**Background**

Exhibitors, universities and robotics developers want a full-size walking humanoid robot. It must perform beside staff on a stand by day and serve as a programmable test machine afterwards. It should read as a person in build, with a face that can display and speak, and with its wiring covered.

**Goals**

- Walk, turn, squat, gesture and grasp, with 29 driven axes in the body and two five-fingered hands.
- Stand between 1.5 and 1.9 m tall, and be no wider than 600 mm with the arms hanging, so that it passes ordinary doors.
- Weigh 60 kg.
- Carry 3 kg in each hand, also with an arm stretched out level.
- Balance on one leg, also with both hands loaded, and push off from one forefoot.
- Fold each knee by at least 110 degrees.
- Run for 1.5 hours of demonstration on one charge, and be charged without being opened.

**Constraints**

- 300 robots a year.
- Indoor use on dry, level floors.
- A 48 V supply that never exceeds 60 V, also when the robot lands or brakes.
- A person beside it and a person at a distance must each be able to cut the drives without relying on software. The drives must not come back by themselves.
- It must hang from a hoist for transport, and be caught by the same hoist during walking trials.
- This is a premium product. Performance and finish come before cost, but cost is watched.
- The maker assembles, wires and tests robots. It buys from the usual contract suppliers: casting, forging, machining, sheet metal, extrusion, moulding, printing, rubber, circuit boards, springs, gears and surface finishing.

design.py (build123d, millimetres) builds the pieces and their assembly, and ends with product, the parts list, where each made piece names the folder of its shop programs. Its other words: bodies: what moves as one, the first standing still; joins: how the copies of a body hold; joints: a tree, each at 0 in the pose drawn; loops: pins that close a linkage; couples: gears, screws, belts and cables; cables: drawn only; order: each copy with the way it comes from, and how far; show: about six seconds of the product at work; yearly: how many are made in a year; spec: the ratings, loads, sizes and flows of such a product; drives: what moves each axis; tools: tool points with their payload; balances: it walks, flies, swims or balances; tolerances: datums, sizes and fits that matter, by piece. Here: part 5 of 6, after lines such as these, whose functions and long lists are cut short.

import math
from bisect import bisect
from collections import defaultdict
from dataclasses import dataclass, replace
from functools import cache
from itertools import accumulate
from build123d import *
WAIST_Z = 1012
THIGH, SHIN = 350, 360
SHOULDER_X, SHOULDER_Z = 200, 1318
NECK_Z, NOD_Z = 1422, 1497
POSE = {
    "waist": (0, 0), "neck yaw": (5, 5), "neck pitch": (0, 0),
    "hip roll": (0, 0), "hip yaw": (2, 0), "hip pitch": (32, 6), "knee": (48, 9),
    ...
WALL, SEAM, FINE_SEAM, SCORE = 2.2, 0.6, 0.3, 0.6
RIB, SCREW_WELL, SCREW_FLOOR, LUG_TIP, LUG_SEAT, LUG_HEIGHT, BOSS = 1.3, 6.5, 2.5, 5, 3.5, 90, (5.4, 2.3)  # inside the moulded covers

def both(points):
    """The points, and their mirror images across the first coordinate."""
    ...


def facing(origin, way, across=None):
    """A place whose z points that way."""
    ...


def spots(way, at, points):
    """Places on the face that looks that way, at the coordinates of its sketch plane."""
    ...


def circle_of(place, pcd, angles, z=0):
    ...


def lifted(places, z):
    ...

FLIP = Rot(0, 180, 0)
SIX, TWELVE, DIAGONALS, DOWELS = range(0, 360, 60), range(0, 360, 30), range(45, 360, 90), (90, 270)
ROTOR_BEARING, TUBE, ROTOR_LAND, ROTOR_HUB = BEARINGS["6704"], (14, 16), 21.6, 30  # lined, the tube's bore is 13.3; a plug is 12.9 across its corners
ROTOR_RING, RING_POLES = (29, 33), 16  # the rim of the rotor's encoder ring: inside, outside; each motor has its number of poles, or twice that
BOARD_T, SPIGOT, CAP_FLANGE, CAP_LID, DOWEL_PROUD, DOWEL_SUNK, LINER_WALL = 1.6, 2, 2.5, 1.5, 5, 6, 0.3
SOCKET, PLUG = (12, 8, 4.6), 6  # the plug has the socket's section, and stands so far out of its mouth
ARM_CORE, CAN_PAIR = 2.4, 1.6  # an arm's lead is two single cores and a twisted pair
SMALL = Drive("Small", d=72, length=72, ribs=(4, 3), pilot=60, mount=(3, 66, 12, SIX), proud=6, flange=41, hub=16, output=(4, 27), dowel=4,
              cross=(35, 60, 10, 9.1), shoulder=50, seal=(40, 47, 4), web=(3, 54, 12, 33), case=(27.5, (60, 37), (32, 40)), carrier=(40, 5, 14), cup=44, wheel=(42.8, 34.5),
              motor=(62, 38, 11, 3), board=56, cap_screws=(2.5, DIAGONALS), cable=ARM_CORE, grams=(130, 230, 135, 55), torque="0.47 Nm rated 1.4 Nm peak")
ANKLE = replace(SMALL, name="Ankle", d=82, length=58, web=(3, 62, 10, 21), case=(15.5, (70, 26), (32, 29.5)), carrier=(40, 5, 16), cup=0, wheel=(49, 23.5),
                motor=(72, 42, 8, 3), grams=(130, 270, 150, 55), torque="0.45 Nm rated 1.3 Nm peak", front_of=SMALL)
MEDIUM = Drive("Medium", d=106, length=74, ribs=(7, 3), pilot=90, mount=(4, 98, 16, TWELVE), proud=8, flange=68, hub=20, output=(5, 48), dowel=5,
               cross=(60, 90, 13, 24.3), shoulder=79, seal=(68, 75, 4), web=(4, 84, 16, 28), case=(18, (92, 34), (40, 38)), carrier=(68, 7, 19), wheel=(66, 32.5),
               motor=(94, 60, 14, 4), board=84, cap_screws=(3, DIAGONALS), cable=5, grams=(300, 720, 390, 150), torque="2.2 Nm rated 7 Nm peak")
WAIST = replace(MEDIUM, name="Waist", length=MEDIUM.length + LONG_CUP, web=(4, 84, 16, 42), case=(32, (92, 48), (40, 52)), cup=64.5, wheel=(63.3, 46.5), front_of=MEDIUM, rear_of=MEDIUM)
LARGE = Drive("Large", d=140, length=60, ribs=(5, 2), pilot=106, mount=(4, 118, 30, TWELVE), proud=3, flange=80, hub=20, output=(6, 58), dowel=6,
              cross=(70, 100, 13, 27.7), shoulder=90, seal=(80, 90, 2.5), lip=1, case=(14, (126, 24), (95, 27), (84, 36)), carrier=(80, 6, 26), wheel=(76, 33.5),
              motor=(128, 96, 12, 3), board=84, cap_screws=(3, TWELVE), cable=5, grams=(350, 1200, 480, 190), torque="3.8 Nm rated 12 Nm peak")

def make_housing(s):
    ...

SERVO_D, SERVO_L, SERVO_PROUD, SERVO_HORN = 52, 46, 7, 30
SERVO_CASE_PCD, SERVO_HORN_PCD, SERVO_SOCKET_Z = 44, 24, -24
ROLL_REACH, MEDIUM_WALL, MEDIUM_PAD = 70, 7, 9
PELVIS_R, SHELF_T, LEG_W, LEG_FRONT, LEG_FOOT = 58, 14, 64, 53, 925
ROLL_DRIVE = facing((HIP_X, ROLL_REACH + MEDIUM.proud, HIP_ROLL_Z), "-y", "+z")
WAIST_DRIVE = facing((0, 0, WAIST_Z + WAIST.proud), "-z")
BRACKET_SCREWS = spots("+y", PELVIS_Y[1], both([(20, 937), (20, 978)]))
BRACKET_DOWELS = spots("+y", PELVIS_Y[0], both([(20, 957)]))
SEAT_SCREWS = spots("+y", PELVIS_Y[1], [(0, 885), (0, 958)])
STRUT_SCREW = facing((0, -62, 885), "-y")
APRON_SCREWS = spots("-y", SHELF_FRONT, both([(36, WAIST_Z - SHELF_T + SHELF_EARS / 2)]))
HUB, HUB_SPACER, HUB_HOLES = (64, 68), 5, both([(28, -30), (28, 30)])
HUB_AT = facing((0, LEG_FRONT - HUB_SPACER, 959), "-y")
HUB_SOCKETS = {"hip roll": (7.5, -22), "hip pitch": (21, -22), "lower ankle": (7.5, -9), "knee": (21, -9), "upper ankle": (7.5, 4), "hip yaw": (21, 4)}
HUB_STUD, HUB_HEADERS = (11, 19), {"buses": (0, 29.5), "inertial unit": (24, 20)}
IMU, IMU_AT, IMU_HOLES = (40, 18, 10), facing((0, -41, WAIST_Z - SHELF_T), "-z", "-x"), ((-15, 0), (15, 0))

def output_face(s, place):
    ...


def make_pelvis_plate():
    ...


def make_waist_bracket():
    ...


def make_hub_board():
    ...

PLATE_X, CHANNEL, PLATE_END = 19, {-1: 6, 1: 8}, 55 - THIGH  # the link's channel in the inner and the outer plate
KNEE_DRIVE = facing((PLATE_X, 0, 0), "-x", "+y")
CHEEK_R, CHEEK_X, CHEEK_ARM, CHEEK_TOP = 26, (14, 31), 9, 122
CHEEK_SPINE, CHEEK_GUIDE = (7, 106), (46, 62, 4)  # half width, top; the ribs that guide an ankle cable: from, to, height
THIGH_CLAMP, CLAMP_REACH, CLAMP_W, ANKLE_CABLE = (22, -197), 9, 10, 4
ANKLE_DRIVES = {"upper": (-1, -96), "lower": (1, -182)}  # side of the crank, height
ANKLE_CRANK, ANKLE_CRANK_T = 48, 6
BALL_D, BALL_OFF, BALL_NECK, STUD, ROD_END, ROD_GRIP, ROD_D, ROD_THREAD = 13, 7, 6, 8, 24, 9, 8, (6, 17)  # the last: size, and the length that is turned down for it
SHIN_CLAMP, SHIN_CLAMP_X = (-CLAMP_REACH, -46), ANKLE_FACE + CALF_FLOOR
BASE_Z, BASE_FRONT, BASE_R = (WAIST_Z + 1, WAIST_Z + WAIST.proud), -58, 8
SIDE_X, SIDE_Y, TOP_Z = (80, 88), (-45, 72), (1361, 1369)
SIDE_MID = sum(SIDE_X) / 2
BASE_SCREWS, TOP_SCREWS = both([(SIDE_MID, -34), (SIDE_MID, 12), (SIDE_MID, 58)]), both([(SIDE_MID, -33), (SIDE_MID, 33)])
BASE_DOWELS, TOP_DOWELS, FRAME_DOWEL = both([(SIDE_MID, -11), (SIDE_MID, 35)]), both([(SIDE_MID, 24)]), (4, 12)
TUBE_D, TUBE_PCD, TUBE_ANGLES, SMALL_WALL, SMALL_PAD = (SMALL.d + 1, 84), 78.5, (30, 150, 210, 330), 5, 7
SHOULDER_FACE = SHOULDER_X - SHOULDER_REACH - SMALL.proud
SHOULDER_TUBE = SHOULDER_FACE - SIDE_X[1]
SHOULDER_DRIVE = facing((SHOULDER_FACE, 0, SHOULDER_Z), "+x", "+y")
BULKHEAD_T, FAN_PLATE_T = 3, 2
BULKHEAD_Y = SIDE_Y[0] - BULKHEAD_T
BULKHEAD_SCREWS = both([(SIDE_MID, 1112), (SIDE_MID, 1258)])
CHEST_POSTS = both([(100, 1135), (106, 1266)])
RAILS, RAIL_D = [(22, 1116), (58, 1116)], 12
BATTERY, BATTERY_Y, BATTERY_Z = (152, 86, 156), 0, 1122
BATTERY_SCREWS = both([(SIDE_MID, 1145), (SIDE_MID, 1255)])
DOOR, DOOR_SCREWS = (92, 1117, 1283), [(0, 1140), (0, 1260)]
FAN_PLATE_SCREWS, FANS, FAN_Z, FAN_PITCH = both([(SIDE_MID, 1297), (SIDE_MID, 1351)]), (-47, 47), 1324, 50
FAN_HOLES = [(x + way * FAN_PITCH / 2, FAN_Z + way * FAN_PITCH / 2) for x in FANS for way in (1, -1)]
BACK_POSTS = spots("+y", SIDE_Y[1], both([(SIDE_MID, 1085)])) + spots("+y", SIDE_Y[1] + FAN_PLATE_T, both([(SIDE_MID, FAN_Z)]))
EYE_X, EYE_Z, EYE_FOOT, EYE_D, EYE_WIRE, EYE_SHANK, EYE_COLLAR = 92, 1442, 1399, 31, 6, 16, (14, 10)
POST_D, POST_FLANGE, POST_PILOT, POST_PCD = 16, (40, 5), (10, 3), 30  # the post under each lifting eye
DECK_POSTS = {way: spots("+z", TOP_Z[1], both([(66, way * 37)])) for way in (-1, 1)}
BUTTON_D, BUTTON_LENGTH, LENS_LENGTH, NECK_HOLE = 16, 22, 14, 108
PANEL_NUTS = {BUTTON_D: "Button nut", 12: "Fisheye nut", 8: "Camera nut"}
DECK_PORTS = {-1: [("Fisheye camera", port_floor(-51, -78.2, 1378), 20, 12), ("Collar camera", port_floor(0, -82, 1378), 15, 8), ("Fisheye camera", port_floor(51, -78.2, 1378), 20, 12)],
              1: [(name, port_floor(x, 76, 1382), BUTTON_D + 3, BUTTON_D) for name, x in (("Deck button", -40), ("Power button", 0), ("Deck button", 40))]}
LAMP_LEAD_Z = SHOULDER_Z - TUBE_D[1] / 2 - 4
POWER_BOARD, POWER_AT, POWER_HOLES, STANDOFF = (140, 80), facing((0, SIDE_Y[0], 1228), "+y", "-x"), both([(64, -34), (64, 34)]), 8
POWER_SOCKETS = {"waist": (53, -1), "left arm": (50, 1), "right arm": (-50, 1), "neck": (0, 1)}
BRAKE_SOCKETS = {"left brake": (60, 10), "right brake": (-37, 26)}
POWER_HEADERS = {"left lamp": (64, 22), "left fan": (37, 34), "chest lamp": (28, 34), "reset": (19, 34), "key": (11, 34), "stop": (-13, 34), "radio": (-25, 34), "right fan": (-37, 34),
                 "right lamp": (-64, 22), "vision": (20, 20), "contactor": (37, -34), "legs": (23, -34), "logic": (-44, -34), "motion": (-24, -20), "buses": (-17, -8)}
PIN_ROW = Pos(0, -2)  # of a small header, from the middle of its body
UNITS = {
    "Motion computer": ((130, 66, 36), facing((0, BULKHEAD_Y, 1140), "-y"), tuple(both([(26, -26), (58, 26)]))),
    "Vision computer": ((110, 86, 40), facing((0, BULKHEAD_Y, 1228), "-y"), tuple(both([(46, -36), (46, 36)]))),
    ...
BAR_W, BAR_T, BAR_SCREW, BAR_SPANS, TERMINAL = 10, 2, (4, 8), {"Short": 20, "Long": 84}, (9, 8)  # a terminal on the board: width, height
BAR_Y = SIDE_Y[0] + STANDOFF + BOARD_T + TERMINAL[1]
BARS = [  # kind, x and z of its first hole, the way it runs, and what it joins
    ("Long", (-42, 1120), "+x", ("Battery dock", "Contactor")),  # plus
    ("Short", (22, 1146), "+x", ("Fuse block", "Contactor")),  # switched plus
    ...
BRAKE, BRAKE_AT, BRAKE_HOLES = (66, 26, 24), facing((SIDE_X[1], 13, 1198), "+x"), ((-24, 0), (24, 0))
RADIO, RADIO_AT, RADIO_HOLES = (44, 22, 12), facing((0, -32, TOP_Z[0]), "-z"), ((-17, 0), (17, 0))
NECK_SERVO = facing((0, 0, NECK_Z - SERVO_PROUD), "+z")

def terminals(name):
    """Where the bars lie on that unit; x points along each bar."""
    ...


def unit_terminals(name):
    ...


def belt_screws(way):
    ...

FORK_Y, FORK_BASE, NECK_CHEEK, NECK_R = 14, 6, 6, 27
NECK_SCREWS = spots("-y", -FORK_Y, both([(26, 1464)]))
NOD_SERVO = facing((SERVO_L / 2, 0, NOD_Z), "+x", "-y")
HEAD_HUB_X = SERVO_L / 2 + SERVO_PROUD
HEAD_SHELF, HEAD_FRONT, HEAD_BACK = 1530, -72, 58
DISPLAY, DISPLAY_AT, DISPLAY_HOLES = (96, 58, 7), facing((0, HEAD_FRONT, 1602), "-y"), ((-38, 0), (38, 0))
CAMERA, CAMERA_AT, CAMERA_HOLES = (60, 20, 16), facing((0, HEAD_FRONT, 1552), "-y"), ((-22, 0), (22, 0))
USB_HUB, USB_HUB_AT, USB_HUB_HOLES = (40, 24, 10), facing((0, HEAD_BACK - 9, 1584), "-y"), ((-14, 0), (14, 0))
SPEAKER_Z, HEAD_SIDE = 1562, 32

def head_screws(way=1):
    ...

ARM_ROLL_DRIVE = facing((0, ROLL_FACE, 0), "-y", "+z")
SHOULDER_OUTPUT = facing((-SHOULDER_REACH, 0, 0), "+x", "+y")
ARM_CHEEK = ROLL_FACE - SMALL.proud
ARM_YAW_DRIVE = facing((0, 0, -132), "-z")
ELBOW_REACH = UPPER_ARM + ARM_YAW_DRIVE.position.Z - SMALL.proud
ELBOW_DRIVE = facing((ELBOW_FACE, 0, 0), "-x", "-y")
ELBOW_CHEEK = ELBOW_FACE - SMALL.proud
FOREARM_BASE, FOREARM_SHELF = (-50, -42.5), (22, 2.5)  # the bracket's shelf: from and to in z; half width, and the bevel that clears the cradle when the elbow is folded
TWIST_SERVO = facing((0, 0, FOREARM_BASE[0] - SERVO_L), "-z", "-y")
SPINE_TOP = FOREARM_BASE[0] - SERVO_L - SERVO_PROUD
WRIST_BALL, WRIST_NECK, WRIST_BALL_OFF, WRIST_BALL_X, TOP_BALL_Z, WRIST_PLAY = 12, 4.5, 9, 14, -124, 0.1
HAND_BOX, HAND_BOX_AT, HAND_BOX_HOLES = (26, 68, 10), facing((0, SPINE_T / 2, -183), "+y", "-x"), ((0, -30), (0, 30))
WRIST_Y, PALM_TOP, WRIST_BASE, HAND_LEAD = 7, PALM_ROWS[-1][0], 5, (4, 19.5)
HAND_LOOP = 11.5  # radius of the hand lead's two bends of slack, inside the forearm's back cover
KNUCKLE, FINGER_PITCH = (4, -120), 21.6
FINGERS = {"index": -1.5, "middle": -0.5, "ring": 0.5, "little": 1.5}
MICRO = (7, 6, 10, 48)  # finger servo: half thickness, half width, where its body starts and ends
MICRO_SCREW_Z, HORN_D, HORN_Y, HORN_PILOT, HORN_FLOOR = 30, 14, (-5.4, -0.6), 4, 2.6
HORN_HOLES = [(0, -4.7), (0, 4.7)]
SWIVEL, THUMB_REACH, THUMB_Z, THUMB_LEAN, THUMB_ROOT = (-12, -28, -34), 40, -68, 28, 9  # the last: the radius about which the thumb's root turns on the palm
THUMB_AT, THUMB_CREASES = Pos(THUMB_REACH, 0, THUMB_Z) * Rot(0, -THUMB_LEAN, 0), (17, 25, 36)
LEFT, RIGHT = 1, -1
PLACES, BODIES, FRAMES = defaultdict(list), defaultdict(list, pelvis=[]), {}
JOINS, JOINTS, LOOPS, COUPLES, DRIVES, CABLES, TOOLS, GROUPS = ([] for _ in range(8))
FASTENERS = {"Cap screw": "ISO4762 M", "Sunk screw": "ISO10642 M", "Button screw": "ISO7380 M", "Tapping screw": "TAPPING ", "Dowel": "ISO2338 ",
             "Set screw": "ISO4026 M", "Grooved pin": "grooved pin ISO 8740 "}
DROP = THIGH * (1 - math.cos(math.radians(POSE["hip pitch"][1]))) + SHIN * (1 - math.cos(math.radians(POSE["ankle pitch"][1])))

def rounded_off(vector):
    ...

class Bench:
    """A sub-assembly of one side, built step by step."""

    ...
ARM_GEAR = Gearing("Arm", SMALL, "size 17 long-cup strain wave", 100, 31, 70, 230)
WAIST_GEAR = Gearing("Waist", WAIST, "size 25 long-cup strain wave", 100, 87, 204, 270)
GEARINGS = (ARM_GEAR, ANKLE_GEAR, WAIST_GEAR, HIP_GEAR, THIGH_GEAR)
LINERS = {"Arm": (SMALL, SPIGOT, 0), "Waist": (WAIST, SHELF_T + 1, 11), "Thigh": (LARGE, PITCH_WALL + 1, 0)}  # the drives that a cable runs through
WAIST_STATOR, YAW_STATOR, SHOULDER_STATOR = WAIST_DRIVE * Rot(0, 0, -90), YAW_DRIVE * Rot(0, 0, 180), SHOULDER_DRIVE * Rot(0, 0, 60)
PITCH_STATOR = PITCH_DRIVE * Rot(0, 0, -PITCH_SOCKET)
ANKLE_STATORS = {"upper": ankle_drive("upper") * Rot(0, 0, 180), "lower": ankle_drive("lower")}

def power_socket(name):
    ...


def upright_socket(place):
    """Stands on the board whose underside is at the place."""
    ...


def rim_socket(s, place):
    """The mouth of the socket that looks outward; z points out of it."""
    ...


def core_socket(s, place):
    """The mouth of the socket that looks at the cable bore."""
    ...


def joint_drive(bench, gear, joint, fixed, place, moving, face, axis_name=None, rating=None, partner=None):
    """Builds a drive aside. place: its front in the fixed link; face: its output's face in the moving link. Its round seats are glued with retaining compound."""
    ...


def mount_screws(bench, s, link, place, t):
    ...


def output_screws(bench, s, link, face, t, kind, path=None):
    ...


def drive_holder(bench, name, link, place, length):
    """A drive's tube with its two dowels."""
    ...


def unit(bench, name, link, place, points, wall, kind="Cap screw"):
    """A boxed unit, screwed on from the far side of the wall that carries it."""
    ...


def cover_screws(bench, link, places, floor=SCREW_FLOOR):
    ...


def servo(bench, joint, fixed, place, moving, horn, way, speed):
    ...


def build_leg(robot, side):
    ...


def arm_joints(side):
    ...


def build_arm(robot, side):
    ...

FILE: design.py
def build_torso():
    b = Bench("torso frame")
    base = b.put("Torso base", "torso")
    for place in spots("+z", BASE_Z[1] + FRAME_DOWEL[1] / 2, BASE_DOWELS):
        b.pin(*FRAME_DOWEL, "torso", place, base)
    b.fit(joint_drive(b, WAIST_GEAR, "waist", "torso", WAIST_STATOR, "pelvis", output_face(MEDIUM, WAIST_DRIVE)), "torso", "+z", 100)
    mount_screws(b, WAIST, "torso", WAIST_DRIVE, MEDIUM_WALL)
    for side in (LEFT, RIGHT):
        arm_joints(side)
        s = Bench("torso side", side)
        tube = drive_holder(s, "Shoulder tube", "torso", SHOULDER_DRIVE, SHOULDER_TUBE)
        s.fit(joint_drive(s, ARM_GEAR, "shoulder pitch", "torso", SHOULDER_STATOR, "shoulder", SHOULDER_OUTPUT), "torso", "-x", 100)
        mount_screws(s, SMALL, "torso", SHOULDER_DRIVE, SMALL_WALL)
        s.put("Torso side", "torso", Pos(SIDE_MID, 0, 0), "-x", 40)
        s.screws("Cap screw", 3, 16, "torso", circle_of(facing((SIDE_X[0], 0, SHOULDER_Z), "-x"), TUBE_PCD, TUBE_ANGLES))
        unit(s, "Brake resistor", "torso", BRAKE_AT, BRAKE_HOLES, SIDE_X[1] - SIDE_X[0])
        s.put("Armhole bezel", "torso", way="+x", travel=40, hand="own", glue=tube)
        ring = SHOULDER_DRIVE * Pos(0, 0, SMALL_WALL)
        s.put("Lamp ring", "torso", ring, "+x", 20, glue=tube)
        s.put("Shoulder light", "torso", ring, "+x", 20, glue=tube)
        GROUPS.append({"group": s.name, "steps": s.steps})
        b.step(["@" + s.name], "torso", path=[("+z", 10), ("-+"[side > 0] + "x", 100)])
    b.screws("Sunk screw", 3, 16, "torso", spots("-z", BASE_Z[0], BASE_SCREWS))
    for y, z in RAILS:
        b.put("Battery rail", "torso", facing((0, y, z), "+x"), "+y", 100)
    for way in (1, -1):
        b.screws("Cap screw", 4, 16, "torso", spots("-+"[way > 0] + "x", way * SIDE_X[1], RAILS))
    top = b.aside("torso top")
    plate = top.put("Torso top", "torso")
    for place in spots("-z", TOP_Z[0] - FRAME_DOWEL[1] / 2, TOP_DOWELS):
        top.pin(*FRAME_DOWEL, "torso", place, plate)
    for place in spots("+z", TOP_Z[1], both([(EYE_X, 0)])):
        top.put("Eye post", "torso", place, "+z", 20)
        top.screws("Cap screw", 4, 12, "torso", circle_of(place, POST_PCD, DIAGONALS, POST_FLANGE[1]))
    servo(top, "neck yaw", "torso", NECK_SERVO, "neck", NECK_SERVO, "+z", 170)
    top.screws("Cap screw", 3, 12, "torso", circle_of(facing((0, 0, TOP_Z[0]), "-z"), SERVO_CASE_PCD, DIAGONALS))
    unit(top, "Radio stop", "torso", RADIO_AT, RADIO_HOLES, TOP_Z[1] - TOP_Z[0])
    b.fit(top, "torso", "+z", 60)
    b.screws("Cap screw", 4, 16, "torso", spots("+z", TOP_Z[1], TOP_SCREWS))
    rack = b.aside("bulkhead")
    rack.put("Bulkhead", "torso")
    pillars = [POWER_AT * Pos(*p) for p in POWER_HOLES]
    rack.step([rack.copy("Standoff", "torso", p) for p in pillars], "torso", "+y", 20)
    rack.screws("Button screw", 3, 6, "torso", [p * Pos(0, 0, -BULKHEAD_T) * FLIP for p in pillars])
    for name in ("Contactor", "Fuse block", "Battery dock", "Motion computer", "Vision computer"):
        unit(rack, name, "torso", *UNITS[name][1:], BULKHEAD_T, "Cap screw" if "computer" in name else "Sunk screw")
    board = rack.put("Power board", "torso", POWER_AT * Pos(0, 0, STANDOFF), "+y", 40)
    for name in POWER_SOCKETS:
        rack.put("Drive socket", "torso", power_socket(name), "+y", 20, solder=board)
    for x, v in BRAKE_SOCKETS.values():
        rack.put("Upright socket", "torso", upright_socket(POWER_AT * Pos(-x, v, STANDOFF)), "+y", 20, solder=board)
    for place in terminals("Power board"):
        rack.put("Board terminal", "torso", place, "+y", 20, solder=board)
    rack.screws("Cap screw", 3, 6, "torso", lifted(pillars, STANDOFF + BOARD_T))
    for kind, (x, z), way, _ in BARS:
        place = facing((x, BAR_Y, z), "+y", way)
        rack.put(f"{kind} bus bar", "torso", place, "+y", 40)
        rack.screws("Cap screw", *BAR_SCREW, "torso", [place * Pos(along, 0, BAR_T) for along in (0, BAR_SPANS[kind])], [("+y", 45)])
    b.fit(rack, "torso", "-y", 100)
    b.screws("Cap screw", 4, 10, "torso", spots("-y", BULKHEAD_Y, BULKHEAD_SCREWS))
    vent, rear = b.aside("fan plate"), SIDE_Y[1] + FAN_PLATE_T
    vent.put("Fan plate", "torso")
    for x in FANS:
        vent.put("Fan", "torso", facing((x, SIDE_Y[1], FAN_Z), "-y"), "-y", 30)
    vent.screws("Button screw", 3, 8, "torso", spots("+y", rear, FAN_HOLES))
    vent.put("Stop button", "torso", facing((0, rear, FAN_Z), "+y"), "+y", 30)
    vent.put("Stop contacts", "torso", facing((0, rear, FAN_Z), "+y"), "-y", 30)
    b.fit(vent, "torso", "+y", 80)
    b.screws("Button screw", 3, 8, "torso", spots("+y", rear, FAN_PLATE_SCREWS))
    return b


def cover_torso(b):
    """These go on last, and come off the standing robot."""
    for way, half in ((-1, "front"), (1, "back")):
        b.put(f"Abdomen {half}", "torso", way="-+"[way > 0] + "y", travel=150)
        cover_screws(b, "torso", belt_screws(way))
    front = b.aside("chest")
    chest = front.put("Chest", "torso")
    guide = front.put("Chest light", "torso", way="-y", travel=60, glue=chest)
    front.put("Chest lamp", "torso", way="+y", travel=140, glue=guide)
    b.fit(front, "torso", "-y", 200)
    b.screws("Tapping screw", 2.9, 13, "torso", spots("+y", SIDE_Y[0], CHEST_POSTS))
    b.put("Back", "torso", way="+y", travel=200)
    b.screws("Button screw", 3, 10, "torso", lifted(BACK_POSTS, SCREW_FLOOR))
    for way, half in ((-1, "front"), (1, "back")):
        lid = b.aside(f"deck {half}")
        lid.put(f"Deck {half}", "torso")
        for piece, place, _, thread in DECK_PORTS[way]:
            lid.put(piece, "torso", place, place, 40)
            lid.put(PANEL_NUTS[thread], "torso", place * Pos(0, 0, -WALL) * FLIP, place * FLIP, 25)
        b.fit(lid, "torso", path=[("+z", 34), ("-+"[way > 0] + "y", 150)])
    for way, places in DECK_POSTS.items():
        b.screws("Button screw", 3, 8, "torso", lifted(places, SCREW_FLOOR), [("+z", 68), ("-+"[way > 0] + "y", 150)])
    for x, turn in ((EYE_X, 25), (-EYE_X, -55)):
        b.put("Lifting eye", "torso", Pos(x, 0, EYE_FOOT) * Rot(0, 0, turn), "+z", 25)


def build_head(b):
    b.put("Neck fork", "neck", way="+z", travel=40)
    b.screws("Cap screw", 3, 12, "neck", circle_of(Pos(), SERVO_HORN_PCD, DIAGONALS, NECK_Z + FORK_BASE))
    servo(b, "neck pitch", "neck", NOD_SERVO, "head", NOD_SERVO, "+z", 170)
    b.screws("Sunk screw", 3, 12, "neck", circle_of(NOD_SERVO, SERVO_CASE_PCD, (45, 135), NECK_CHEEK))
    b.screws("Sunk screw", 3, 12, "neck", circle_of(NOD_SERVO * FLIP, SERVO_CASE_PCD, DIAGONALS, SERVO_L + NECK_CHEEK))
    for turn, way in ((0, "-y"), (180, "+y")):
        b.put("Neck cover", "neck", Rot(0, 0, turn), way, 80)
        cover_screws(b, "neck", [Rot(0, 0, turn) * place for place in NECK_SCREWS])
    h = b.aside("head frame")
    frame = h.put("Head frame", "head")
    unit(h, "Display", "head", DISPLAY_AT, DISPLAY_HOLES, 4)
    unit(h, "Camera", "head", CAMERA_AT, CAMERA_HOLES, 4)
    unit(h, "USB hub", "head", USB_HUB_AT, USB_HUB_HOLES, 9)
    h.put("Speaker", "head", facing((0, HEAD_BACK, SPEAKER_Z), "+y"), "+y", 20, glue=frame)
    b.fit(h, "head", "+x", 150)
    b.screws("Cap screw", 3, 12, "head", circle_of(NOD_SERVO, SERVO_HORN_PCD, DIAGONALS, SERVO_PROUD + 6))
    for way, half in ((1, "left"), (-1, "right")):
        b.put(f"Head shell {half}", "head", way="-+"[way > 0] + "x", travel=100)
        b.screws("Tapping screw", 2.9, 9.5, "head", lifted(head_screws(way)[:2], SCREW_FLOOR), [("-+"[way > 0] + "x", 60)])
    face = b.aside("face")
    face.put("Visor", "head", way="-y", travel=40, glue=face.put("Visor rim", "head"))
    b.fit(face, "head", "-y", 80)
    for way in (1, -1):
        b.screws("Tapping screw", 2.9, 9.5, "head", lifted(head_screws(way)[2:], SCREW_FLOOR))

def build_robot():
    FRAMES["pelvis"] = Pos(0, 0, -DROP)
    b = Bench("robot")
    for name, on, moves, z, axis, limit in (("waist", "pelvis", "torso", WAIST_Z, "+z", 90), ("neck yaw", "torso", "neck", NECK_Z, "+z", 60), ("neck pitch", "neck", "head", NOD_Z, "+x", 25)):
        b.joint(name, on, moves, (0, 0, z), axis, (-limit, limit), origin=(0, 0, z))
    b.put("Pelvis plate", "pelvis")
    shelf = b.aside("waist bracket")
    bracket = shelf.put("Waist bracket", "pelvis")
    for place in lifted(BRACKET_DOWELS, 8):
        shelf.pin(6, 20, "pelvis", place, bracket)
    corners = [HUB_AT * Pos(*p) for p in HUB_HOLES]
    shelf.step([shelf.copy("Hub spacer", "pelvis", p) for p in corners], "pelvis", "-y", 20)
    board = shelf.put("Leg hub", "pelvis", HUB_AT, "-y", 40)
    for x, v in both(HUB_SOCKETS.values()):
        shelf.put("Upright socket", "pelvis", upright_socket(HUB_AT * Pos(x, v)), "-y", 20, solder=board)
    shelf.screws("Cap screw", 3, 16, "pelvis", lifted(corners, BOARD_T))
    unit(shelf, "Inertial unit", "pelvis", IMU_AT, IMU_HOLES, SHELF_T, "Sunk screw")
    b.fit(shelf, "pelvis", "-y", 60)
    b.screws("Cap screw", 6, 35, "pelvis", BRACKET_SCREWS)
    legs = [build_leg(b, side) for side in (LEFT, RIGHT)]
    b.fit(build_torso(), "torso", "+z", 100)
    output_screws(b, WAIST, "pelvis", output_face(WAIST, WAIST_DRIVE), SHELF_T, "Cap screw", [("-z", 54), ("-y", 150)])
    arms = [build_arm(b, side) for side in (LEFT, RIGHT)]
    build_head(b)
    cover_torso(b)
    b.put("Apron strut", "pelvis", STRUT_SCREW, "-y", 150)
    b.put("Seat cover", "pelvis", way="+y", travel=100)
    b.screws("Cap screw", 3, 30, "pelvis", lifted(SEAT_SCREWS[:1], SCREW_FLOOR), [("+y", 100)])
    b.screws("Button screw", 3, 8, "pelvis", lifted(SEAT_SCREWS[1:], SCREW_FLOOR), [("+y", 100)])
    b.put("Pelvis cover", "pelvis", way="-y", travel=200)
    cover_screws(b, "pelvis", [*APRON_SCREWS, STRUT_SCREW])
    b.put("Battery", "torso", way="+y", travel=150)
    b.screws("Cap screw", 4, 12, "torso", spots("+y", SIDE_Y[1] + 4, BATTERY_SCREWS))
    b.put("Battery door", "torso", way="+y", travel=60)
    cover_screws(b, "torso", spots("+y", BATTERY_Y + BATTERY[1], DOOR_SCREWS))
    return b, legs, arms


ROBOT, LEGS, ARMS = build_robot()


# ---------------------------------------------------------------- Wiring

def board_end(name):
    """The mouth of a socket or header of the power board; z points out of it."""
    if name in POWER_HEADERS:
        x, v = POWER_HEADERS[name]
        return POWER_AT * Pos(-x, v, STANDOFF + BOARD_T)
    if name in BRAKE_SOCKETS:
        x, v = BRAKE_SOCKETS[name]
        return POWER_AT * Pos(-x, v, STANDOFF + BOARD_T + SOCKET[1])
    return power_socket(name) * facing((0, 0, SOCKET[2] / 2), "+y")


def into(mouth):
    return mouth * FLIP


def out_of(mouth):
    """A lead runs straight for the length of its plug."""
    return mouth, mouth * Pos(0, 0, PLUG)


def plugged(mouth):
    return [into(place) for place in out_of(mouth)[::-1]]


def through_drive(s, place):
    """From the plug in the inner socket round into the hollow shaft, and along it."""
    r, z = 3 * s.cable + 0.5, -s.board_back - SOCKET[2] / 2
    return *out_of(core_socket(s, place)), place * Pos(0, PLUG - s.core_socket + r, z + r), place * Pos(0, 0, z + 2 * r)


def servo_socket(place):
    return place * facing((0, SERVO_D / 2 - 4, SERVO_SOCKET_Z), "+y")


def wire_torso():
    b = Bench("wiring")
    fuses, (wide, high, _) = UNITS["Fuse block"][1].position.Z, UNITS["Fuse block"][0]
    dock_top, liner_top = UNITS["Battery dock"][1].position.Z + UNITS["Battery dock"][0][1] / 2, WAIST_DRIVE.position.Z + WAIST.ring_back + LINERS["Waist"][2]
    b.cable(1.8, "torso", ((-66, -38, dock_top), "+z"), ((-66, -38, 1162), "+z"), ((-58, -38, 1170), "+x"), ((-wide / 2, -38, 1170), "+x"), colour="red")
    logic = board_end("logic")
    b.pair(1.8, "torso", ((-wide / 2, -16, 1164), "-x"), ((-36, -16, 1164), "-x"), ((-44, -16, 1172), "+z"), ((-44, -16, 1186), "+z"), into(logic * Pos(0, 0, 11)), into(logic))
    for way, colour in ((1, "red"), (-1, "black")):
        x, stud = way * 2.4, HUB_AT * Pos(way * HUB_STUD[0], HUB_STUD[1], BOARD_T + 6)
        b.cable(4.6, "torso", ((way * 4, -12, fuses - high / 2), "-z"), ((x, -2.5, liner_top - 4.5), "-z"), ((x, -1.6, 1060), "-z"),
                "pelvis", ((x, -1.6, WAIST_Z), "-z"), ((x, -1.6, 996), "-z"), into(stud * Pos(0, 0, 20)), into(stud), colour=colour)
    legs, hub = board_end("legs"), {name: HUB_AT * Pos(*at, BOARD_T) for name, at in HUB_HEADERS.items()}
    b.cable(3, "torso", legs, legs * Pos(0, 0, 20), ((22, -4.5, 1183), "-z"), ((0, -3, 1140), "-z"), ((0, -2, 1123), "-z"), ((0, 1.4, liner_top - 2), "-z"), ((0, 3.3, 1060), "-z"),
            "pelvis", ((0, 3.3, WAIST_Z), "-z"), ((0, 3.3, 997.5), "-z"), into(hub["buses"] * Pos(0, 0, 33)), into(hub["buses"]))
    b.cable(2.5, "pelvis", hub["inertial unit"], ((22, 10, 980), "-y"), (14, -16, 986), ((4, -32, 993), "-y"))
    start = board_end("contactor")
    b.cable(3, "torso", start, start * Pos(0, 0, 8), ((37, -17, 1184), "-z"), ((42, -36, dock_top), "-z"))
    for way, name in ((1, "left brake"), (-1, "right brake")):
        start, x = board_end(name), way * (SIDE_X[1] + BRAKE[2] / 2)
        level = [(start.position + Vector(way * 16, PLUG + 16, 0), (way, 0, 0))] + [((-84, -5.4, 1240), (-1, 0, -0.6))] * (way < 0)
        b.cable(5, "torso", *out_of(start), *level, ((x, -5.4, 1216), "-z"), ((x, -5.4, BRAKE_AT.position.Z + BRAKE[1] / 2), "-z"))
    for name in ("motion", "buses"):
        start = board_end(name)
        x = start.position.X
        b.cable(4, "torso", start, start * Pos(0, 0, 10), start * facing((0, -12, 22), "-y"), ((x, -13.4, 1194.5), "-z"), ((x, -25.4, 1182.5), "-y"), ((x, -52, 1182.5), "-y"),
                ((x, -64, 1171), "-z"))
    start = board_end("vision")
    b.cable(4, "torso", start, start * Pos(0, 0, 14), start * facing((0, 12, 26), "+y"), ((23, -9.4, 1274), "+z"), ((23, -21.4, 1286), "-y"), ((19, -54, 1286), "-y"), ((19, -66, 1274), "-z"),
            ((19, -66, 1269), "-z"))
    b.cable(3, "torso", ((36, -68, 1173), "+z"), ((36, -68, 1185), "+z"))
    b.cable(3, "torso", ((-12, -66, 1269), "+z"), ((-12, -66, 1280), "+z"), (-9, -24, 1318), (-4, 16, 1340), ((-3.4, 37, 1361), "+z"), ((-3.4, 37, 1380), "+z"),
            into(servo_socket(NECK_SERVO) * Pos(-3.4, 0, 4)), into(servo_socket(NECK_SERVO) * Pos(-3.4, 0, 0)))
    mouth = rim_socket(WAIST, WAIST_STATOR)
    b.cable(5, "torso", *out_of(board_end("waist")), ((54, -18.3, 1166.5), (0.15, 1, -0.05)), ((57, -3.5, 1151), (0.15, 0, -1)), ((64, -3.2, 1120), "-z"), *plugged(mouth))
    b.cable(3.5, "torso", *out_of(board_end("neck")), (0, 0, 1322), ((0, 37, 1361), "+z"), ((0, 37, 1380), "+z"), into(servo_socket(NECK_SERVO) * Pos(0, 0, 4)), into(servo_socket(NECK_SERVO)))
    b.cable(3.5, "neck", ((0, 0, NECK_Z - 4), "+z"), into(servo_socket(NOD_SERVO)))
    hub = lambda x: USB_HUB_AT * Pos(x, -6, USB_HUB[2])
    b.cable(3, "head", ((HEAD_HUB_X - 4, 0, NOD_Z), "+x"), ((HEAD_HUB_X + 7, 0, NOD_Z), "+x"), ((48, 0, NOD_Z + 11), "+z"), ((48, 0, 1536), "+z"), (32, 10, 1568), into(hub(14)))
    b.cable(2.5, "head", hub(5), ((0, -40, 1602), "-y"), ((0, HEAD_FRONT, 1602), "-y"))
    b.cable(2.5, "head", hub(-4), ((0, -50, 1552), "-y"), ((0, HEAD_FRONT, 1552), "-y"))
    b.cable(2.5, "head", hub(-13), ((-6.5, 29, 1570), (13, 0, -16)), ((0, 39, SPEAKER_Z), "+y"), ((0, HEAD_BACK, SPEAKER_Z), "+y"))

    def lead(name, *rest, cores=2):
        start = board_end(name) * PIN_ROW
        way = "torso", start, start * Pos(0, 0, 8), start * facing((0, 9, 17), "+y"), *rest
        b.pair(1.2, *way, red="+x") if cores == 2 else b.cable(3, *way)

    for name, x in (("left fan", 24), ("right fan", -24)):
        lead(name, (x * 1.3, 10, 1290), ((x, SIDE_Y[1] - 15, 1297), "+y"))
    lead("stop", (-12, 2, 1306), ((-6, SIDE_Y[1] + FAN_PLATE_T - 34, FAN_Z), "+y"), cores=4)
    lead("radio", ((-10, -32, TOP_Z[0] - RADIO[2]), "+z"), cores=6)
    lead("chest lamp", (30, -40, 1294), (30, -84, 1286), ((26, -97, 1259), "-z"), ((24, -108, 1249), "-y"))
    for _, place, *_ in DECK_PORTS[-1]:
        x, y, z = (place * Pos(0, 0, -LENS_LENGTH)).position
        b.cable(2.5, "torso", ((0.8 * x, -58, 1271), "+z"), ((0.8 * x, -58, 1290), "+z"), ((x, y + 10, 1345), "+z"), ((x, y + 10, z - 10), "+z"), ((x, y, z), "-y"))
    for (_, place, *_), name in zip(DECK_PORTS[1], ("key", None, "reset")):
        x, y, z = (place * Pos(0, 0, -BUTTON_LENGTH)).position
        window = (1.15 * x, 14) if name else (8, 34)
        rise = (window[0] * 0.6, 4, 1320), ((*window, TOP_Z[0] - 3), "+z"), ((*window, TOP_Z[1] + 1), "+z"), ((x, y, z), "+y")
        lead(name, *rise) if name else b.pair(1.2, "torso", ((-56, -14, dock_top), "+z"), ((-54, -16, 1262), "+z"), *rise)


def hub_end(name):
    """The mouth of a socket of the leg hub; z points out of it."""
    return HUB_AT * Pos(*HUB_SOCKETS[name], BOARD_T + SOCKET[1])


def over_knee(way):
    """An ankle cable's way from its clamp on the thigh, over the cheek and between its ribs, and across the knee's axis to its clamp on the shin."""
    r, (y, z) = ANKLE_CABLE / 2, THIGH_CLAMP
    x = way * (CHEEK_X[1] + r + 0.2)
    return (*(((way * (PLATE_X + r), y - CLAMP_REACH, z + end * CLAMP_W / 2), "-z") for end in (1, -1)), ((x - way * 2.5, 4.5, CHEEK_TOP - THIGH), (way * 0.3, -0.35, -1)),
            ((x, 0, CHEEK_SPINE[1] - 4 - THIGH), "-z"), ((x, 0, CHEEK_GUIDE[0] - THIGH), "-z"), (x, 0, -THIGH),
            "shin", ((x, 0, -22), "-z"), *(((way * (SHIN_CLAMP_X + r), 0, SHIN_CLAMP[1] + end * CLAMP_W / 2), "-z") for end in (1, -1)))


def wire_leg(b):
    mouth = rim_socket(MEDIUM, ROLL_DRIVE)
    b.cable(5, "pelvis", hub_end("hip roll"), ((7.5, 23.4, 922), "-z"), ((7.5, 38.4, 907), "+y"), ((6, 112, 907), "+y"), (14, 138, 918), into(mouth * Pos(0, 0, 14)), into(mouth))
    mouth = rim_socket(MEDIUM, YAW_STATOR)
    b.cable(5, "pelvis", hub_end("hip yaw"), ((21, 24, 963), "-y"), ((22, -42, 981), "-y"), ((18, -60, 963), (-0.3, 0, -1)), ((12, -42, 946), (-0.15, 1, 0)), ((11, -23, 950), (0, 1, 0.3)),
            "hip base", into(mouth * Pos(0, 0, 14)), into(mouth))
    mouth = rim_socket(LARGE, PITCH_STATOR)
    b.cable(5, "pelvis", hub_end("hip pitch"), ((21, 23.4, 922), "-z"), ((27, 30, 888), (0.15, 0.4, -1)), ((27, 62, 867), (-0.1, 1, -0.1)), ((23, 96, 865), "+y"), ((27, 114, 847), (0.3, 0, -1)),
            "hip", ((mouth.position.X - 5, 94, 47), (0.2, -1, -0.1)), *plugged(mouth))
    b.cable(5, "pelvis", hub_end("knee"), ((22, -28, 933), "-y"), ((24, -46, 915), "-z"), ((26, -28, 897), "+y"), ((26, -14, 897), "+y"), ((26, 4, 879), (0.1, 0, -1)),
            "thigh", ((-86, 0, 26), "-z"), ((-86, 0, 15), "-z"), ((-71, 0, 0), "+x"), *map(into, through_drive(LARGE, KNEE_DRIVE)[::-1]))
    crank = ANKLE_DRIVES["upper"][1]
    round_crank = [((-29.5, -11, crank + 27), (0, -13, -5)), ((-29.5, -29, crank), "-z"), ((-30, -13, crank - 29), (0, 13, -9))]
    for which, k, y, down, on in (("lower", 0, 4.8, [(-68, 6, -88), (-36, 11, -140)], round_crank),
                                  ("upper", 1, -4.8, [(-68, -3, -88), (-36, -3, -122), ((4, -3, -138), (1, 0, -0.3)), ((22, -2, -160), "-z")], [])):
        mouth = rim_socket(ANKLE, ANKLE_STATORS[which])
        b.cable(ANKLE_CABLE, "pelvis", hub_end(f"{which} ankle"), ((14, 18 - 7 * k, 930), "-z"), ((14, 46 + 2 * k, 896 - 7 * k), (0, 1, -0.8)), ((10, 60 - 4.2 * k, 864), "-z"),
                ((5, 60 - 4.2 * k, 829), "-z"), ((3, 41, 810 + 4.2 * k), "-y"), ((2, 22 + 4.2 * k, 829), "+z"), ((14, 11 + 4.2 * k, 846), (1, -1, 0)),
                "thigh", ((-86.3, y, 22), "-z"), ((-86, y, -20), "-z"), ((-84.5, y, -46), (0.2, 0, -1)), *down, *over_knee(2 * k - 1), *on, *plugged(mouth))


def wire_arm(b):
    mouth, pins = rim_socket(SMALL, SHOULDER_STATOR), Plane(SHOULDER_STATOR).x_dir
    b.loom(["+x", pins], "torso", *out_of(board_end("left arm")), ((59, -60, 1322), (0.2, 0, 1)), "torso", into(mouth * Pos(0, 0, 14)), into(mouth))
    b.pair(1, "torso", board_end("left lamp") * PIN_ROW, ((64, -22, 1248), "+y"), ((80, -4, 1254), "+x"), ((118, 0, LAMP_LEAD_Z - 0.5), "+x"), ((132, 0, LAMP_LEAD_Z - 0.5), "+x"),
           ((SHOULDER_FACE + SMALL_WALL + 1.5, 0, SHOULDER_Z - TUBE_PCD / 2 - 1), "+z"), red="+x")
    r, mouth = 3 * ARM_CORE + 0.5, rim_socket(SMALL, ARM_ROLL_DRIVE)
    x, y = mouth.position.X - PLUG - r, mouth.position.Y - r
    b.loom([pins, "+z"], "torso", *through_drive(SMALL, SHOULDER_STATOR), "shoulder", ((x - r, 0, 0), "+x"), ((x, r, 0), "+y"), ((x, y, 0), "+y"), *plugged(mouth))
    y, mouth = ARM_CHEEK - SMALL_PAD - ARM_CORE / 2 - 0.3, rim_socket(SMALL, ARM_YAW_DRIVE)
    b.loom(["+z", "+x"], "shoulder", *through_drive(SMALL, ARM_ROLL_DRIVE), "upper arm", ((0, y + r, 0), "-y"), ((0, y, -r), "-z"), ((0, y, mouth.position.Z + r), "-z"),
           ((0, y + r, mouth.position.Z), "+y"), into(mouth))
    mouth = rim_socket(SMALL, ELBOW_DRIVE)
    x, z = mouth.position.X, mouth.position.Z + PLUG
    b.loom(["+x", "+y"], "upper arm", *through_drive(SMALL, ARM_YAW_DRIVE), "lower arm", ((0, 0, ELBOW_REACH - 12), "-z"), ((x - r, 0, z + r), "+x"), *plugged(mouth))
    x, mouth = ELBOW_CHEEK - SMALL_PAD - ARM_CORE / 2 - 0.3, servo_socket(TWIST_SERVO)
    b.loom(["+y", "+y"], "lower arm", *through_drive(SMALL, ELBOW_DRIVE), "elbow", ((x + r, 0, 0), "-x"), ((x, 0, -r), "-z"), ((x, 0, FOREARM_BASE[0] + 1), "-z"),
           ((mouth.position.X - PLUG - r, 0, mouth.position.Z + r), "-z"), *plugged(mouth))
    (wide, long, deep), (_, face, z) = HAND_BOX, HAND_BOX_AT.position
    b.cable(3, "forearm", ((0, 1.5, SPINE_TOP + 4), "-z"), ((0, 12, -112), "+y"), ((4, 22, -124), (0.5, 0, -1)), ((9, face + deep / 2, z + long / 2), "-z"))
    for way, which in ((1, "outer"), (-1, "inner")):
        b.cable(1.6, "forearm", ((way * wide / 2, face + deep / 2, -172), (way, 0, 0)), ((way * 24, 0, -166), "-y"), f"{which} ram", ((way * 21, -20, -150), (-way, -1, 0)))
    x, y = HAND_LEAD
    slack = [((9 - k * HAND_LOOP, 10 + 3.5 * k, -225 - k * HAND_LOOP), way) for k, way in enumerate(((0, 0.2, -1), (-1, 0.2, 0), (0, 0.2, -1)))]
    b.cable(3, "forearm", ((9, face + deep / 2, z - long / 2), "-z"), *slack, "hand", ((x, y, PALM_TOP), "-z"), ((x, y, -24), "-z"))
    top = KNUCKLE[1] + MICRO[3]
    for k in FINGERS.values():
        at = k * FINGER_PITCH
        along = [((x, y - 4.5, -46.5), "-y"), ((x, at + 8, -47.5), "-y")] * (k < 0)
        b.cable(1.6, "hand", ((x, y, -24), "-z"), ((x, y, -42), "-z"), *along, ((x, at + math.copysign(2, y - at), top), "-z"))
    x0, y0, z0 = SWIVEL
    b.cable(1.6, "hand", ((x, y, -24), "-z"), ((x + 1, y + 1.5, z0 + 5), "-z"), ((x - 4, y + 3, z0), "-x"), ((x0 + 5, y + 5.3, z0), "-x"), ((x0, y0 + MICRO[3], z0), "-y"))
    b.cable(1.6, "hand", ((x, y, -24), "+z"), ((x - 1, y, -15), "+z"), ((x - 6, y, -10), "-x"), ((-12, 19, -10), "-x"), ((-22, 6, -10), "-y"), ((-22, -21, -9), "-y"), "thumb base", *(into(THUMB_AT * Pos(0, 0, MICRO[3] + z)) for z in (9, 0)))


wire_torso()
for leg, arm in zip(LEGS, ARMS):
    wire_leg(leg)
    wire_arm(arm)

# ---------------------------------------------------------------- The pieces' list

ORANGE, WHITE, BLACK, ANODISED, STEEL = "#f26a12 paint", "#ececf0 paint", "#1a1a1c paint", "#141416 anodised", "blackened steel"
AL6, AL7, LENS = "aluminium 6061-T6", "aluminium 7075-T6", "#0a0e1c plastic"
PITCHES = {2: 0.4, 3: 0.5, 4: 0.7, 5: 0.8, 6: 1, 8: 1.25, 12: 1, 16: 1, 22: 1}


def threads(places, d, depth, male=False):
    return [{"male": male, "d": d, "pitch": PITCHES[d], "from": rounded_off(p.position), "to": rounded_off((p * Pos(0, 0, -depth)).position)} for p in places]


def bought(name, material, grams, finish="steel", tapped_holes=None):
    return {"bought": name, "material": material, "grams": grams, "finish": finish, **({"threads": tapped_holes} if tapped_holes else {})}


def boxed(name, grams, size, points, finish="dark grey paint"):
    return bought(name, "aluminium", grams, finish, threads(spots("-z", 0, points), 3, min(size[2] - 1, 8)))


def power_unit(piece, name, grams):
    size, _, points = UNITS[piece]
    entry = boxed(name, grams, size, points, "black plastic")
    return entry | {"material": "PBT", "threads": entry["threads"] + threads(unit_terminals(piece), *BAR_SCREW)}


MADE = {
    (AL7, ANODISED): "Pelvis plate, Waist bracket, Hip base, Hip band, Inner thigh plate*, Outer thigh plate*, Knee cheek, Shin frame*, Ankle crank, Ankle cross, "
                     "Ankle yoke, Foot plate, Shoulder cradle*, Arm bracket, Elbow cradle, Forearm bracket, Forearm spine, Wrist yoke",
    (AL6, ANODISED): "Torso base, Torso side, Torso top, Shoulder tube, Arm tube, Battery rail, Apron strut, Neck fork",
    ("aluminium 5052-H32", ANODISED): "Bulkhead, Fan plate, Hip nose plate",
    ("alloy steel 42CrMo4", STEEL): "Knee crank*, Knee link, Knee shaft",
    ("steel C45", STEEL): "Upper ankle rod, Lower ankle rod",
    ("stainless steel 303", "stainless steel"): "Eye post",
    ("stainless steel 304", "stainless steel"): "Finger link, Crank washer",
    ("phosphor bronze", "bronze"): "Wrist cross",
    ("copper", "tin"): "Short bus bar, Long bus bar",
    ("rubber", "black rubber"): "Sole",
    ("rubber NBR", "black rubber"): "Finger sleeve, Finger tip, Thumb sleeve, Thumb tip",
    ("ABS", ORANGE): "Thigh front cover*, Thigh back cover*, Shin front cover*, Shin back cover*, Arm front cover*, Arm back cover, Elbow cuff, Forearm cuff, "
                     "Forearm front cover, Forearm back cover",
    ("ABS", WHITE): "Chest, Back, Battery door",
    ("ABS", BLACK): "Pelvis cover, Seat cover, Hip cap*, Thigh inner cover*, Hip disc, Abdomen front, Abdomen back, Deck front, Deck back, Neck cover, Head shell*",
    ("ABS", "#38383b paint"): "Shoe",
    ("PA12", ORANGE): "Elbow disc, Hand back*",
    ("PA12", BLACK): "Forearm inset, Armhole bezel*, Elbow cap, Hip bowl*",
    ("PA12", "black plastic"): "Head frame, Visor rim, Cable clamp, Palm*, Thumb base, Finger proximal, Finger distal",
    ("PA12", "#1b2fe0 plastic"): "Chest light, Shoulder light",  # dyed blue; unpainted, its thin wall passes the light
    ("PC", "#08080a plastic"): "Visor",
    ("FR4", "green"): "Small driver board, Large driver board, Power board, Leg hub",
}
PIECES = {}
for (material, finish), names in MADE.items():
    for name in names.split(", "):
        for piece in ([name[:-1] + " left", name[:-1] + " right"] if name.endswith("*") else [name]):
            PIECES[piece] = {"folder": piece.lower().replace(" ", "_"), "material": material, "finish": finish}
for piece in PIECES:
    if piece.startswith(("Thigh front", "Thigh back")):
        PIECES[piece]["inside"] = BLACK
for s in (SMALL, ANKLE, MEDIUM, WAIST, LARGE):
    own = [("housing", AL7, ANODISED), ("output shaft", AL7, ANODISED)]
    if not s.front_of:
        roller = "crossed roller bearing {}x{}x{}, sealed, clearance C1, {} kN static".format(*s.cross)
        shim = "precision shim ring {}x{}, picked from 0.15 to 0.35 in steps of 0.01"
        PIECES.update({
            f"{s.name} output bearing outer": bought(roller, "steel", 0.55 * s.grams[0]),
            f"{s.name} output bearing inner": bought(roller, "steel", 0.45 * s.grams[0]),
            f"{s.name} outer shim": bought(shim.format(s.shoulder, s.cross[1]), "steel", round(s.shoulder / 38, 1)),
            f"{s.name} inner shim": bought(shim.format(s.cross[0], s.flange), "steel", round(s.flange / 55, 1)),
            f"{s.name} seal": bought("radial lip seal {}x{}x{} NBR".format(*s.seal), "rubber NBR", round(s.flange / 25), "black rubber"),
        })
    if not s.rear_of:
        own += [("rotor shaft", "steel C45", STEEL), ("end shield", AL6, ANODISED), ("cap", AL6, ANODISED)]
        motor = f"frameless torque motor {s.motor[0]}x{s.motor[2]}, 48 V, {s.torque}, {s.poles} poles, with thermistor"
        PIECES.update({f"{s.name} stator": bought(motor, "steel", s.grams[2], "copper"), f"{s.name} rotor": bought(motor, "steel", s.grams[3])})
    for part, material, finish in own:
        PIECES[f"{s.name} {part}"] = {"folder": f"{s.name.lower()}_{part.replace(' ', '_')}", "material": material, "finish": finish}
    PIECES[f"{s.board_size} lead bush"] = bought(f"insulating bush, polyester, for a {s.lead_hole} hole", "PET", 0.1, "white plastic")
for gear in GEARINGS:
    s, reducer = gear.size, f"{gear.kind} reducer {gear.ratio}:1, {gear.size.case[1][0]} mm, {gear.rated} Nm rated {gear.peak} Nm peak"
    in_case = None if s.web else threads(circle_of(Pos(), s.mount[1], s.mount[3], -s.case[0]), s.mount[0], s.case_back - s.case[0])
    in_carrier = threads(circle_of(Pos(), s.output[1], SIX, -s.carrier[1]), s.output[0], s.carrier_thread)
    PIECES.update({
        f"{gear.name} reducer case": bought(reducer, "steel", round(0.62 * s.grams[1]), "steel", in_case),
        f"{gear.name} reducer output": bought(reducer, "steel", round(0.26 * s.grams[1]), "steel", in_carrier),
        f"{gear.name} reducer input": bought(reducer, "steel", round(0.12 * s.grams[1])),
    })
for name in LINERS:
    PIECES[f"{name} liner"] = bought(f"insulating sleeve, wound polyester tube for a {TUBE[0]} bore, cut to length", "PET", 1, "white plastic")
for piece in PLACES:
    kind, _, size = piece.rpartition(" ")
    if kind in FASTENERS:
        PIECES[piece] = {"bought": FASTENERS[kind] + size.lstrip("M"), "finish": STEEL if "screw" in kind else "steel", **({"material": "steel"} if kind.endswith("pin") else {})}
    elif piece.startswith("Bearing 3202"):
        PIECES[piece] = bought("double-row angular contact ball bearing 3202-2RS, 15x35x15.9", "steel", 22 if "inner" in piece else 44)
    elif piece.startswith("Bearing 6704"):
        PIECES[piece] = bought("thin-section ball bearing 6704-ZZ, 20x27x4", "steel", 2.5 if "inner" in piece else 3.5)
SERVO = "geared servo actuator 52 mm, 48 V, 100:1, 7 Nm rated 18 Nm peak, with driver, encoder and slip ring"
RAM = "brushless ball-screw linear servo 17 mm with 45 degree ball ends, 24 V serial bus, stroke 50, 150 N rated 350 N peak, with driver"
MICRO_SERVO = "worm-geared micro servo, 24 V serial bus, 0.6 Nm rated 1.2 Nm peak, with driver"
BALL_JOINT, STOP = "high-misalignment ball joint rod end M6, 30 degrees each way, with hardened and necked M8 stud", "emergency stop button 22 mm, two normally closed contacts, 60 V 3 A"
PIECES.update({
    "Drive socket": bought("keyed power and CAN socket, 2+2 poles, right angle, 60 V 30 A, with its plug", "PA6", 2, "yellow plastic"),
    "Upright socket": bought("keyed power and CAN socket, 2+2 poles, upright, 60 V 30 A, with its plug", "PA6", 2, "yellow plastic"),
    "Rotor magnet ring": bought(f"encoder magnet ring, bore {ROTOR_BEARING[0]}, {RING_POLES} radial poles of N42SH round a 1 mm steel screen, on an aluminium hub", "steel", 6, STEEL),
    "Output magnet ring": bought(f"encoder magnet ring, bore {TUBE[1]}, N42SH, magnetised across its diameter", "steel", 2, STEEL),
    "Wave washer": bought("wave washer for a 6704 bearing, 24x26.8x0.25, 15 N", "spring steel", 0.2) | {"flexible": True},
    "Small gap pad": bought("self-adhesive thermal gap pad 5 mm, 6 W/mK, cut to shape", "silicone", 3, "grey rubber"),
    "Large gap pad": bought("self-adhesive thermal gap pad 5 mm, 6 W/mK, cut to shape", "silicone", 7, "grey rubber"),
    "Board terminal": bought("solder-on screw terminal M4, tinned brass, 85 A", "brass", 4.5, "steel", threads([Pos()], BAR_SCREW[0], TERMINAL[1])),
    "Chest lamp": bought("flexible side-bending blue LED strip, 12 V 1 W", "PET", 5, "white plastic"),
    "Bracket bush": bought(f"insulating bush, polyester, for a {SMALL.hub} hole", "PET", 0.1, "white plastic"),
    "Ankle bush": bought("flanged steel-backed PTFE bush ISO 3547, 10x12x9, flange 18", "steel", 3),
    "Lever bush": bought("steel-backed PTFE bush ISO 3547, 12x14x10", "steel", 3),
    "Crank bush": bought("steel-backed PTFE bush ISO 3547, 14x16x10", "steel", 3.5),
    "Rod lock nut": {"bought": "ISO4035 M6", "finish": STEEL},
    "Rod end": bought(BALL_JOINT, "steel", 10, STEEL, threads([Pos(0, 0, ROD_END)], ROD_THREAD[0], ROD_GRIP + 2)),
    "Rod end ball": bought(BALL_JOINT, "steel", 11, STEEL, threads([Pos(0, 0, -BALL_OFF)], STUD, ANKLE_CRANK_T, True)),
    "Servo case": bought(SERVO, "aluminium", 270, ANODISED, threads(circle_of(Pos(), SERVO_CASE_PCD, DIAGONALS) + circle_of(Pos(0, 0, -SERVO_L) * FLIP, SERVO_CASE_PCD, DIAGONALS), 3, 7)),
    "Servo horn": bought(SERVO, "aluminium", 40, ANODISED, threads(circle_of(Pos(), SERVO_HORN_PCD, DIAGONALS, SERVO_PROUD), 3, 10)),
    "Wrist ram case": bought(RAM, "aluminium", 75, ANODISED),
    "Wrist ram rod": bought(RAM, "steel", 20),
    "Wrist ram ball": bought(RAM, "steel", 5, "chrome", threads([Pos(0, 0, -WRIST_BALL_OFF)], 4, 6, True)),
    "Finger servo case": bought(MICRO_SERVO, "aluminium", 26, ANODISED, threads(spots("+x", MICRO[0], [(0, MICRO_SCREW_Z)]), 2, 2 * MICRO[0])),
    "Finger servo horn": bought(MICRO_SERVO, "aluminium", 2, ANODISED, threads(spots("-y", HORN_Y[0], HORN_HOLES), 2, HORN_Y[1] - HORN_Y[0])),
    "Link stud": bought("grooved drive stud ISO 8746 2.5x8", "steel", 0.4),
    "Standoff": bought("hexagon spacer M3 x 8, tapped through", "brass", 1.3, "brass", threads([Pos(0, 0, STANDOFF)], 3, STANDOFF)),
    "Lifting eye": bought(f"lifting eye bolt M8 x {EYE_SHANK}, stainless", "stainless steel", 42, "stainless steel", threads([Pos()], 8, EYE_SHANK, True)),
    "Battery": bought("lithium-ion battery pack 13S3P, 48 V 15 Ah, 120 A peak, in a hard case with mounting inserts, grip and keyed charging socket, "
                      "with protection board, enable input, fuse and thermistor", "ABS", 3900, "dark grey plastic", threads(spots("+y", BATTERY_Y + BATTERY[1], DOOR_SCREWS), 3, 7)),
    "Motion computer": boxed("fanless embedded computer with six CAN ports and isolated inputs and outputs, 12 V 25 W", 480, UNITS["Motion computer"][0], UNITS["Motion computer"][2]),
    "Vision computer": boxed("embedded vision computer with heat sink and its own fan, 12 V 40 W", 620, UNITS["Vision computer"][0], UNITS["Vision computer"][2]),
    "Contactor": power_unit("Contactor", "DC contactor 60 V 120 A with precharge, mirror contact and bus bar terminals, coil 12 V", 190),
    "Battery dock": power_unit("Battery dock", "blind-mate battery connector, 60 V 120 A, two power poles with bus bar terminals, and an enable pair", 70),
    "Fuse block": power_unit("Fuse block", "covered fuse block with minus bar and bus bar terminals, 58 V 150 A, two fuses of 60 A and one of 5 A", 100),
    "Brake resistor": boxed("aluminium-housed braking resistor, 2.4 ohm, 1 kJ pulse, with a thermal switch that opens at 70 C", 75, BRAKE, BRAKE_HOLES, "aluminium"),
    "Hand controller": boxed("hand controller, CAN to serial servo bus, 48 V in, three 24 V outputs with 2 A electronic fuses", 24, HAND_BOX, HAND_BOX_HOLES, "black plastic"),
    "USB hub": boxed("three-port USB hub, 5 V", 12, USB_HUB, USB_HUB_HOLES, "black plastic"),
    "Radio stop": boxed("radio stop receiver with two safety contacts, 12 V 1 W", 25, RADIO, RADIO_HOLES, "black plastic"),
    "Hub spacer": bought(f"round spacer 6 x 3.2 x {HUB_SPACER}", "PA6", 0.1, "white plastic"),
    "Inertial unit": boxed("inertial measurement unit, CAN, 48 V 0.5 W", 18, IMU, IMU_HOLES),
    "Display": boxed("colour display 4 inch, USB, 5 V 2 W", 70, DISPLAY, DISPLAY_HOLES, "black plastic"),
    "Camera": boxed("depth camera with microphones, USB, 5 V 2 W", 45, CAMERA, CAMERA_HOLES),
    "Speaker": bought("USB loudspeaker 36 mm with codec and amplifier, 5 V 2 W", "steel", 18, "black plastic"),

    "Fan": bought("fan 60 x 60 x 15, 12 V 2 W", "PBT", 35, "black plastic", threads(circle_of(FLIP, FAN_PITCH * math.sqrt(2), DIAGONALS), 3, 15)),
    "Stop button": bought(STOP, "PA6", 25, "red plastic", threads([Pos()], 22, 12, True)),
    "Stop contacts": bought(STOP, "PA6", 20, "black plastic", threads([Pos(0, 0, -FAN_PLATE_T)], 22, 11)),
    "Deck button": bought("push button 16 mm, 12 V", "aluminium", 12, ANODISED, threads([Pos()], BUTTON_D, 22, True)),
    "Power button": bought("latching push switch 16 mm, 60 V 1 A", "aluminium", 12, ANODISED, threads([Pos()], BUTTON_D, 22, True)),
    **{name: bought(f"slotted panel nut M{d}x{PITCHES[d]}", "brass", d / 8, "steel", threads([Pos(0, 0, 3)], d, 3)) for d, name in PANEL_NUTS.items()},
    "Fisheye camera": bought("fisheye camera in a threaded barrel M12, USB, 5 V 0.7 W", "aluminium", 6, LENS, threads([Pos()], 12, LENS_LENGTH, True)),
    "Collar camera": bought("colour camera in a threaded barrel M8, USB, 5 V 0.5 W", "aluminium", 3, LENS, threads([Pos()], 8, LENS_LENGTH, True)),
    "Lamp ring": bought("blue LED ring 78 mm, 12 V 1 W", "FR4", 5, "white plastic"),
})


def stride(lead, trail):
    move = {}
    for side, (hip, knee, ankle, shoulder, elbow) in ((lead, (38, 55, 12, -22, 12)), (trail, (4, 9, 5, 28, 40))):
        angles = {"hip pitch": hip, "knee": knee, "ankle pitch": ankle, "shoulder pitch": shoulder, "elbow": elbow}
        move.update({f"{side} {joint}": angle - POSE[joint][side == "right"] for joint, angle in angles.items()})
    return move


def hand_at(side, angle):
    return {f"{side} {finger}": angle - POSE["finger"][side == "right"] for finger in FINGERS}


MOVES = [
    {"move": {**stride("right", "left"), "waist": 10, "right hip roll": 4, "right hip yaw": 8, "right ankle roll": 6}, "seconds": 0.9},
    {"move": {**stride("left", "right"), "waist": -10, "right hip roll": 0, "right hip yaw": 0, "right ankle roll": 0, "left hip roll": 6, "left hip yaw": -8, "left ankle roll": 6}, "seconds": 0.9},
    {"move": {"waist": -15, "neck yaw": -25, "neck pitch": -8, "left hip pitch": -26, "left knee": -39, "left ankle pitch": -13, "left hip roll": 2, "left ankle roll": 0,
              "right shoulder pitch": 75, "right shoulder roll": 20, "right elbow": 80, "right arm yaw": 20, "right forearm twist": -70, **hand_at("right", 2), "right thumb swivel": -50, "right thumb": -10},
     "light": True, "seconds": 1.3},
    {"move": {"right arm yaw": -20, "right wrist pitch": 25, "right wrist roll": -20}, "seconds": 0.6},
    {"move": {"right arm yaw": 20, "right wrist pitch": -25, "right wrist roll": 0}, "seconds": 0.6},
    {"move": {"waist": 20, "neck yaw": 25, "neck pitch": 15, "right shoulder pitch": 0, "right shoulder roll": 0, "right elbow": 0, "right arm yaw": 0, "right forearm twist": 0, "right wrist pitch": 0,
              "left shoulder pitch": 35, "left shoulder roll": 8, "left arm yaw": -15, "left elbow": 55, "left forearm twist": 40, "left wrist pitch": 15, "left wrist roll": -15,
              **hand_at("left", 5), "left thumb swivel": -45, "right thumb swivel": 0}, "seconds": 1.3},
    {"move": {**hand_at("left", 70), "right thumb": 12}, "seconds": 0.6},
]
SHOW, held = [], {drive["joint"]: 0 for drive in DRIVES}
for scene in MOVES:
    held = held | scene["move"]
    SHOW.append({**scene, "move": held})


def copies(name, piece):
    return [place * piece for place in PLACES[name]]


if __name__ == "__main__":
    assembly = Compound(children=[
        *copies("Pelvis plate", make_pelvis_plate()),  # Pelvis plate
        *copies("Waist bracket", make_waist_bracket()),  # Waist bracket
        *copies("Leg hub", make_hub_board()),  # Leg hub
        *copies("Medium housing", make_housing(MEDIUM)),  # Medium housing
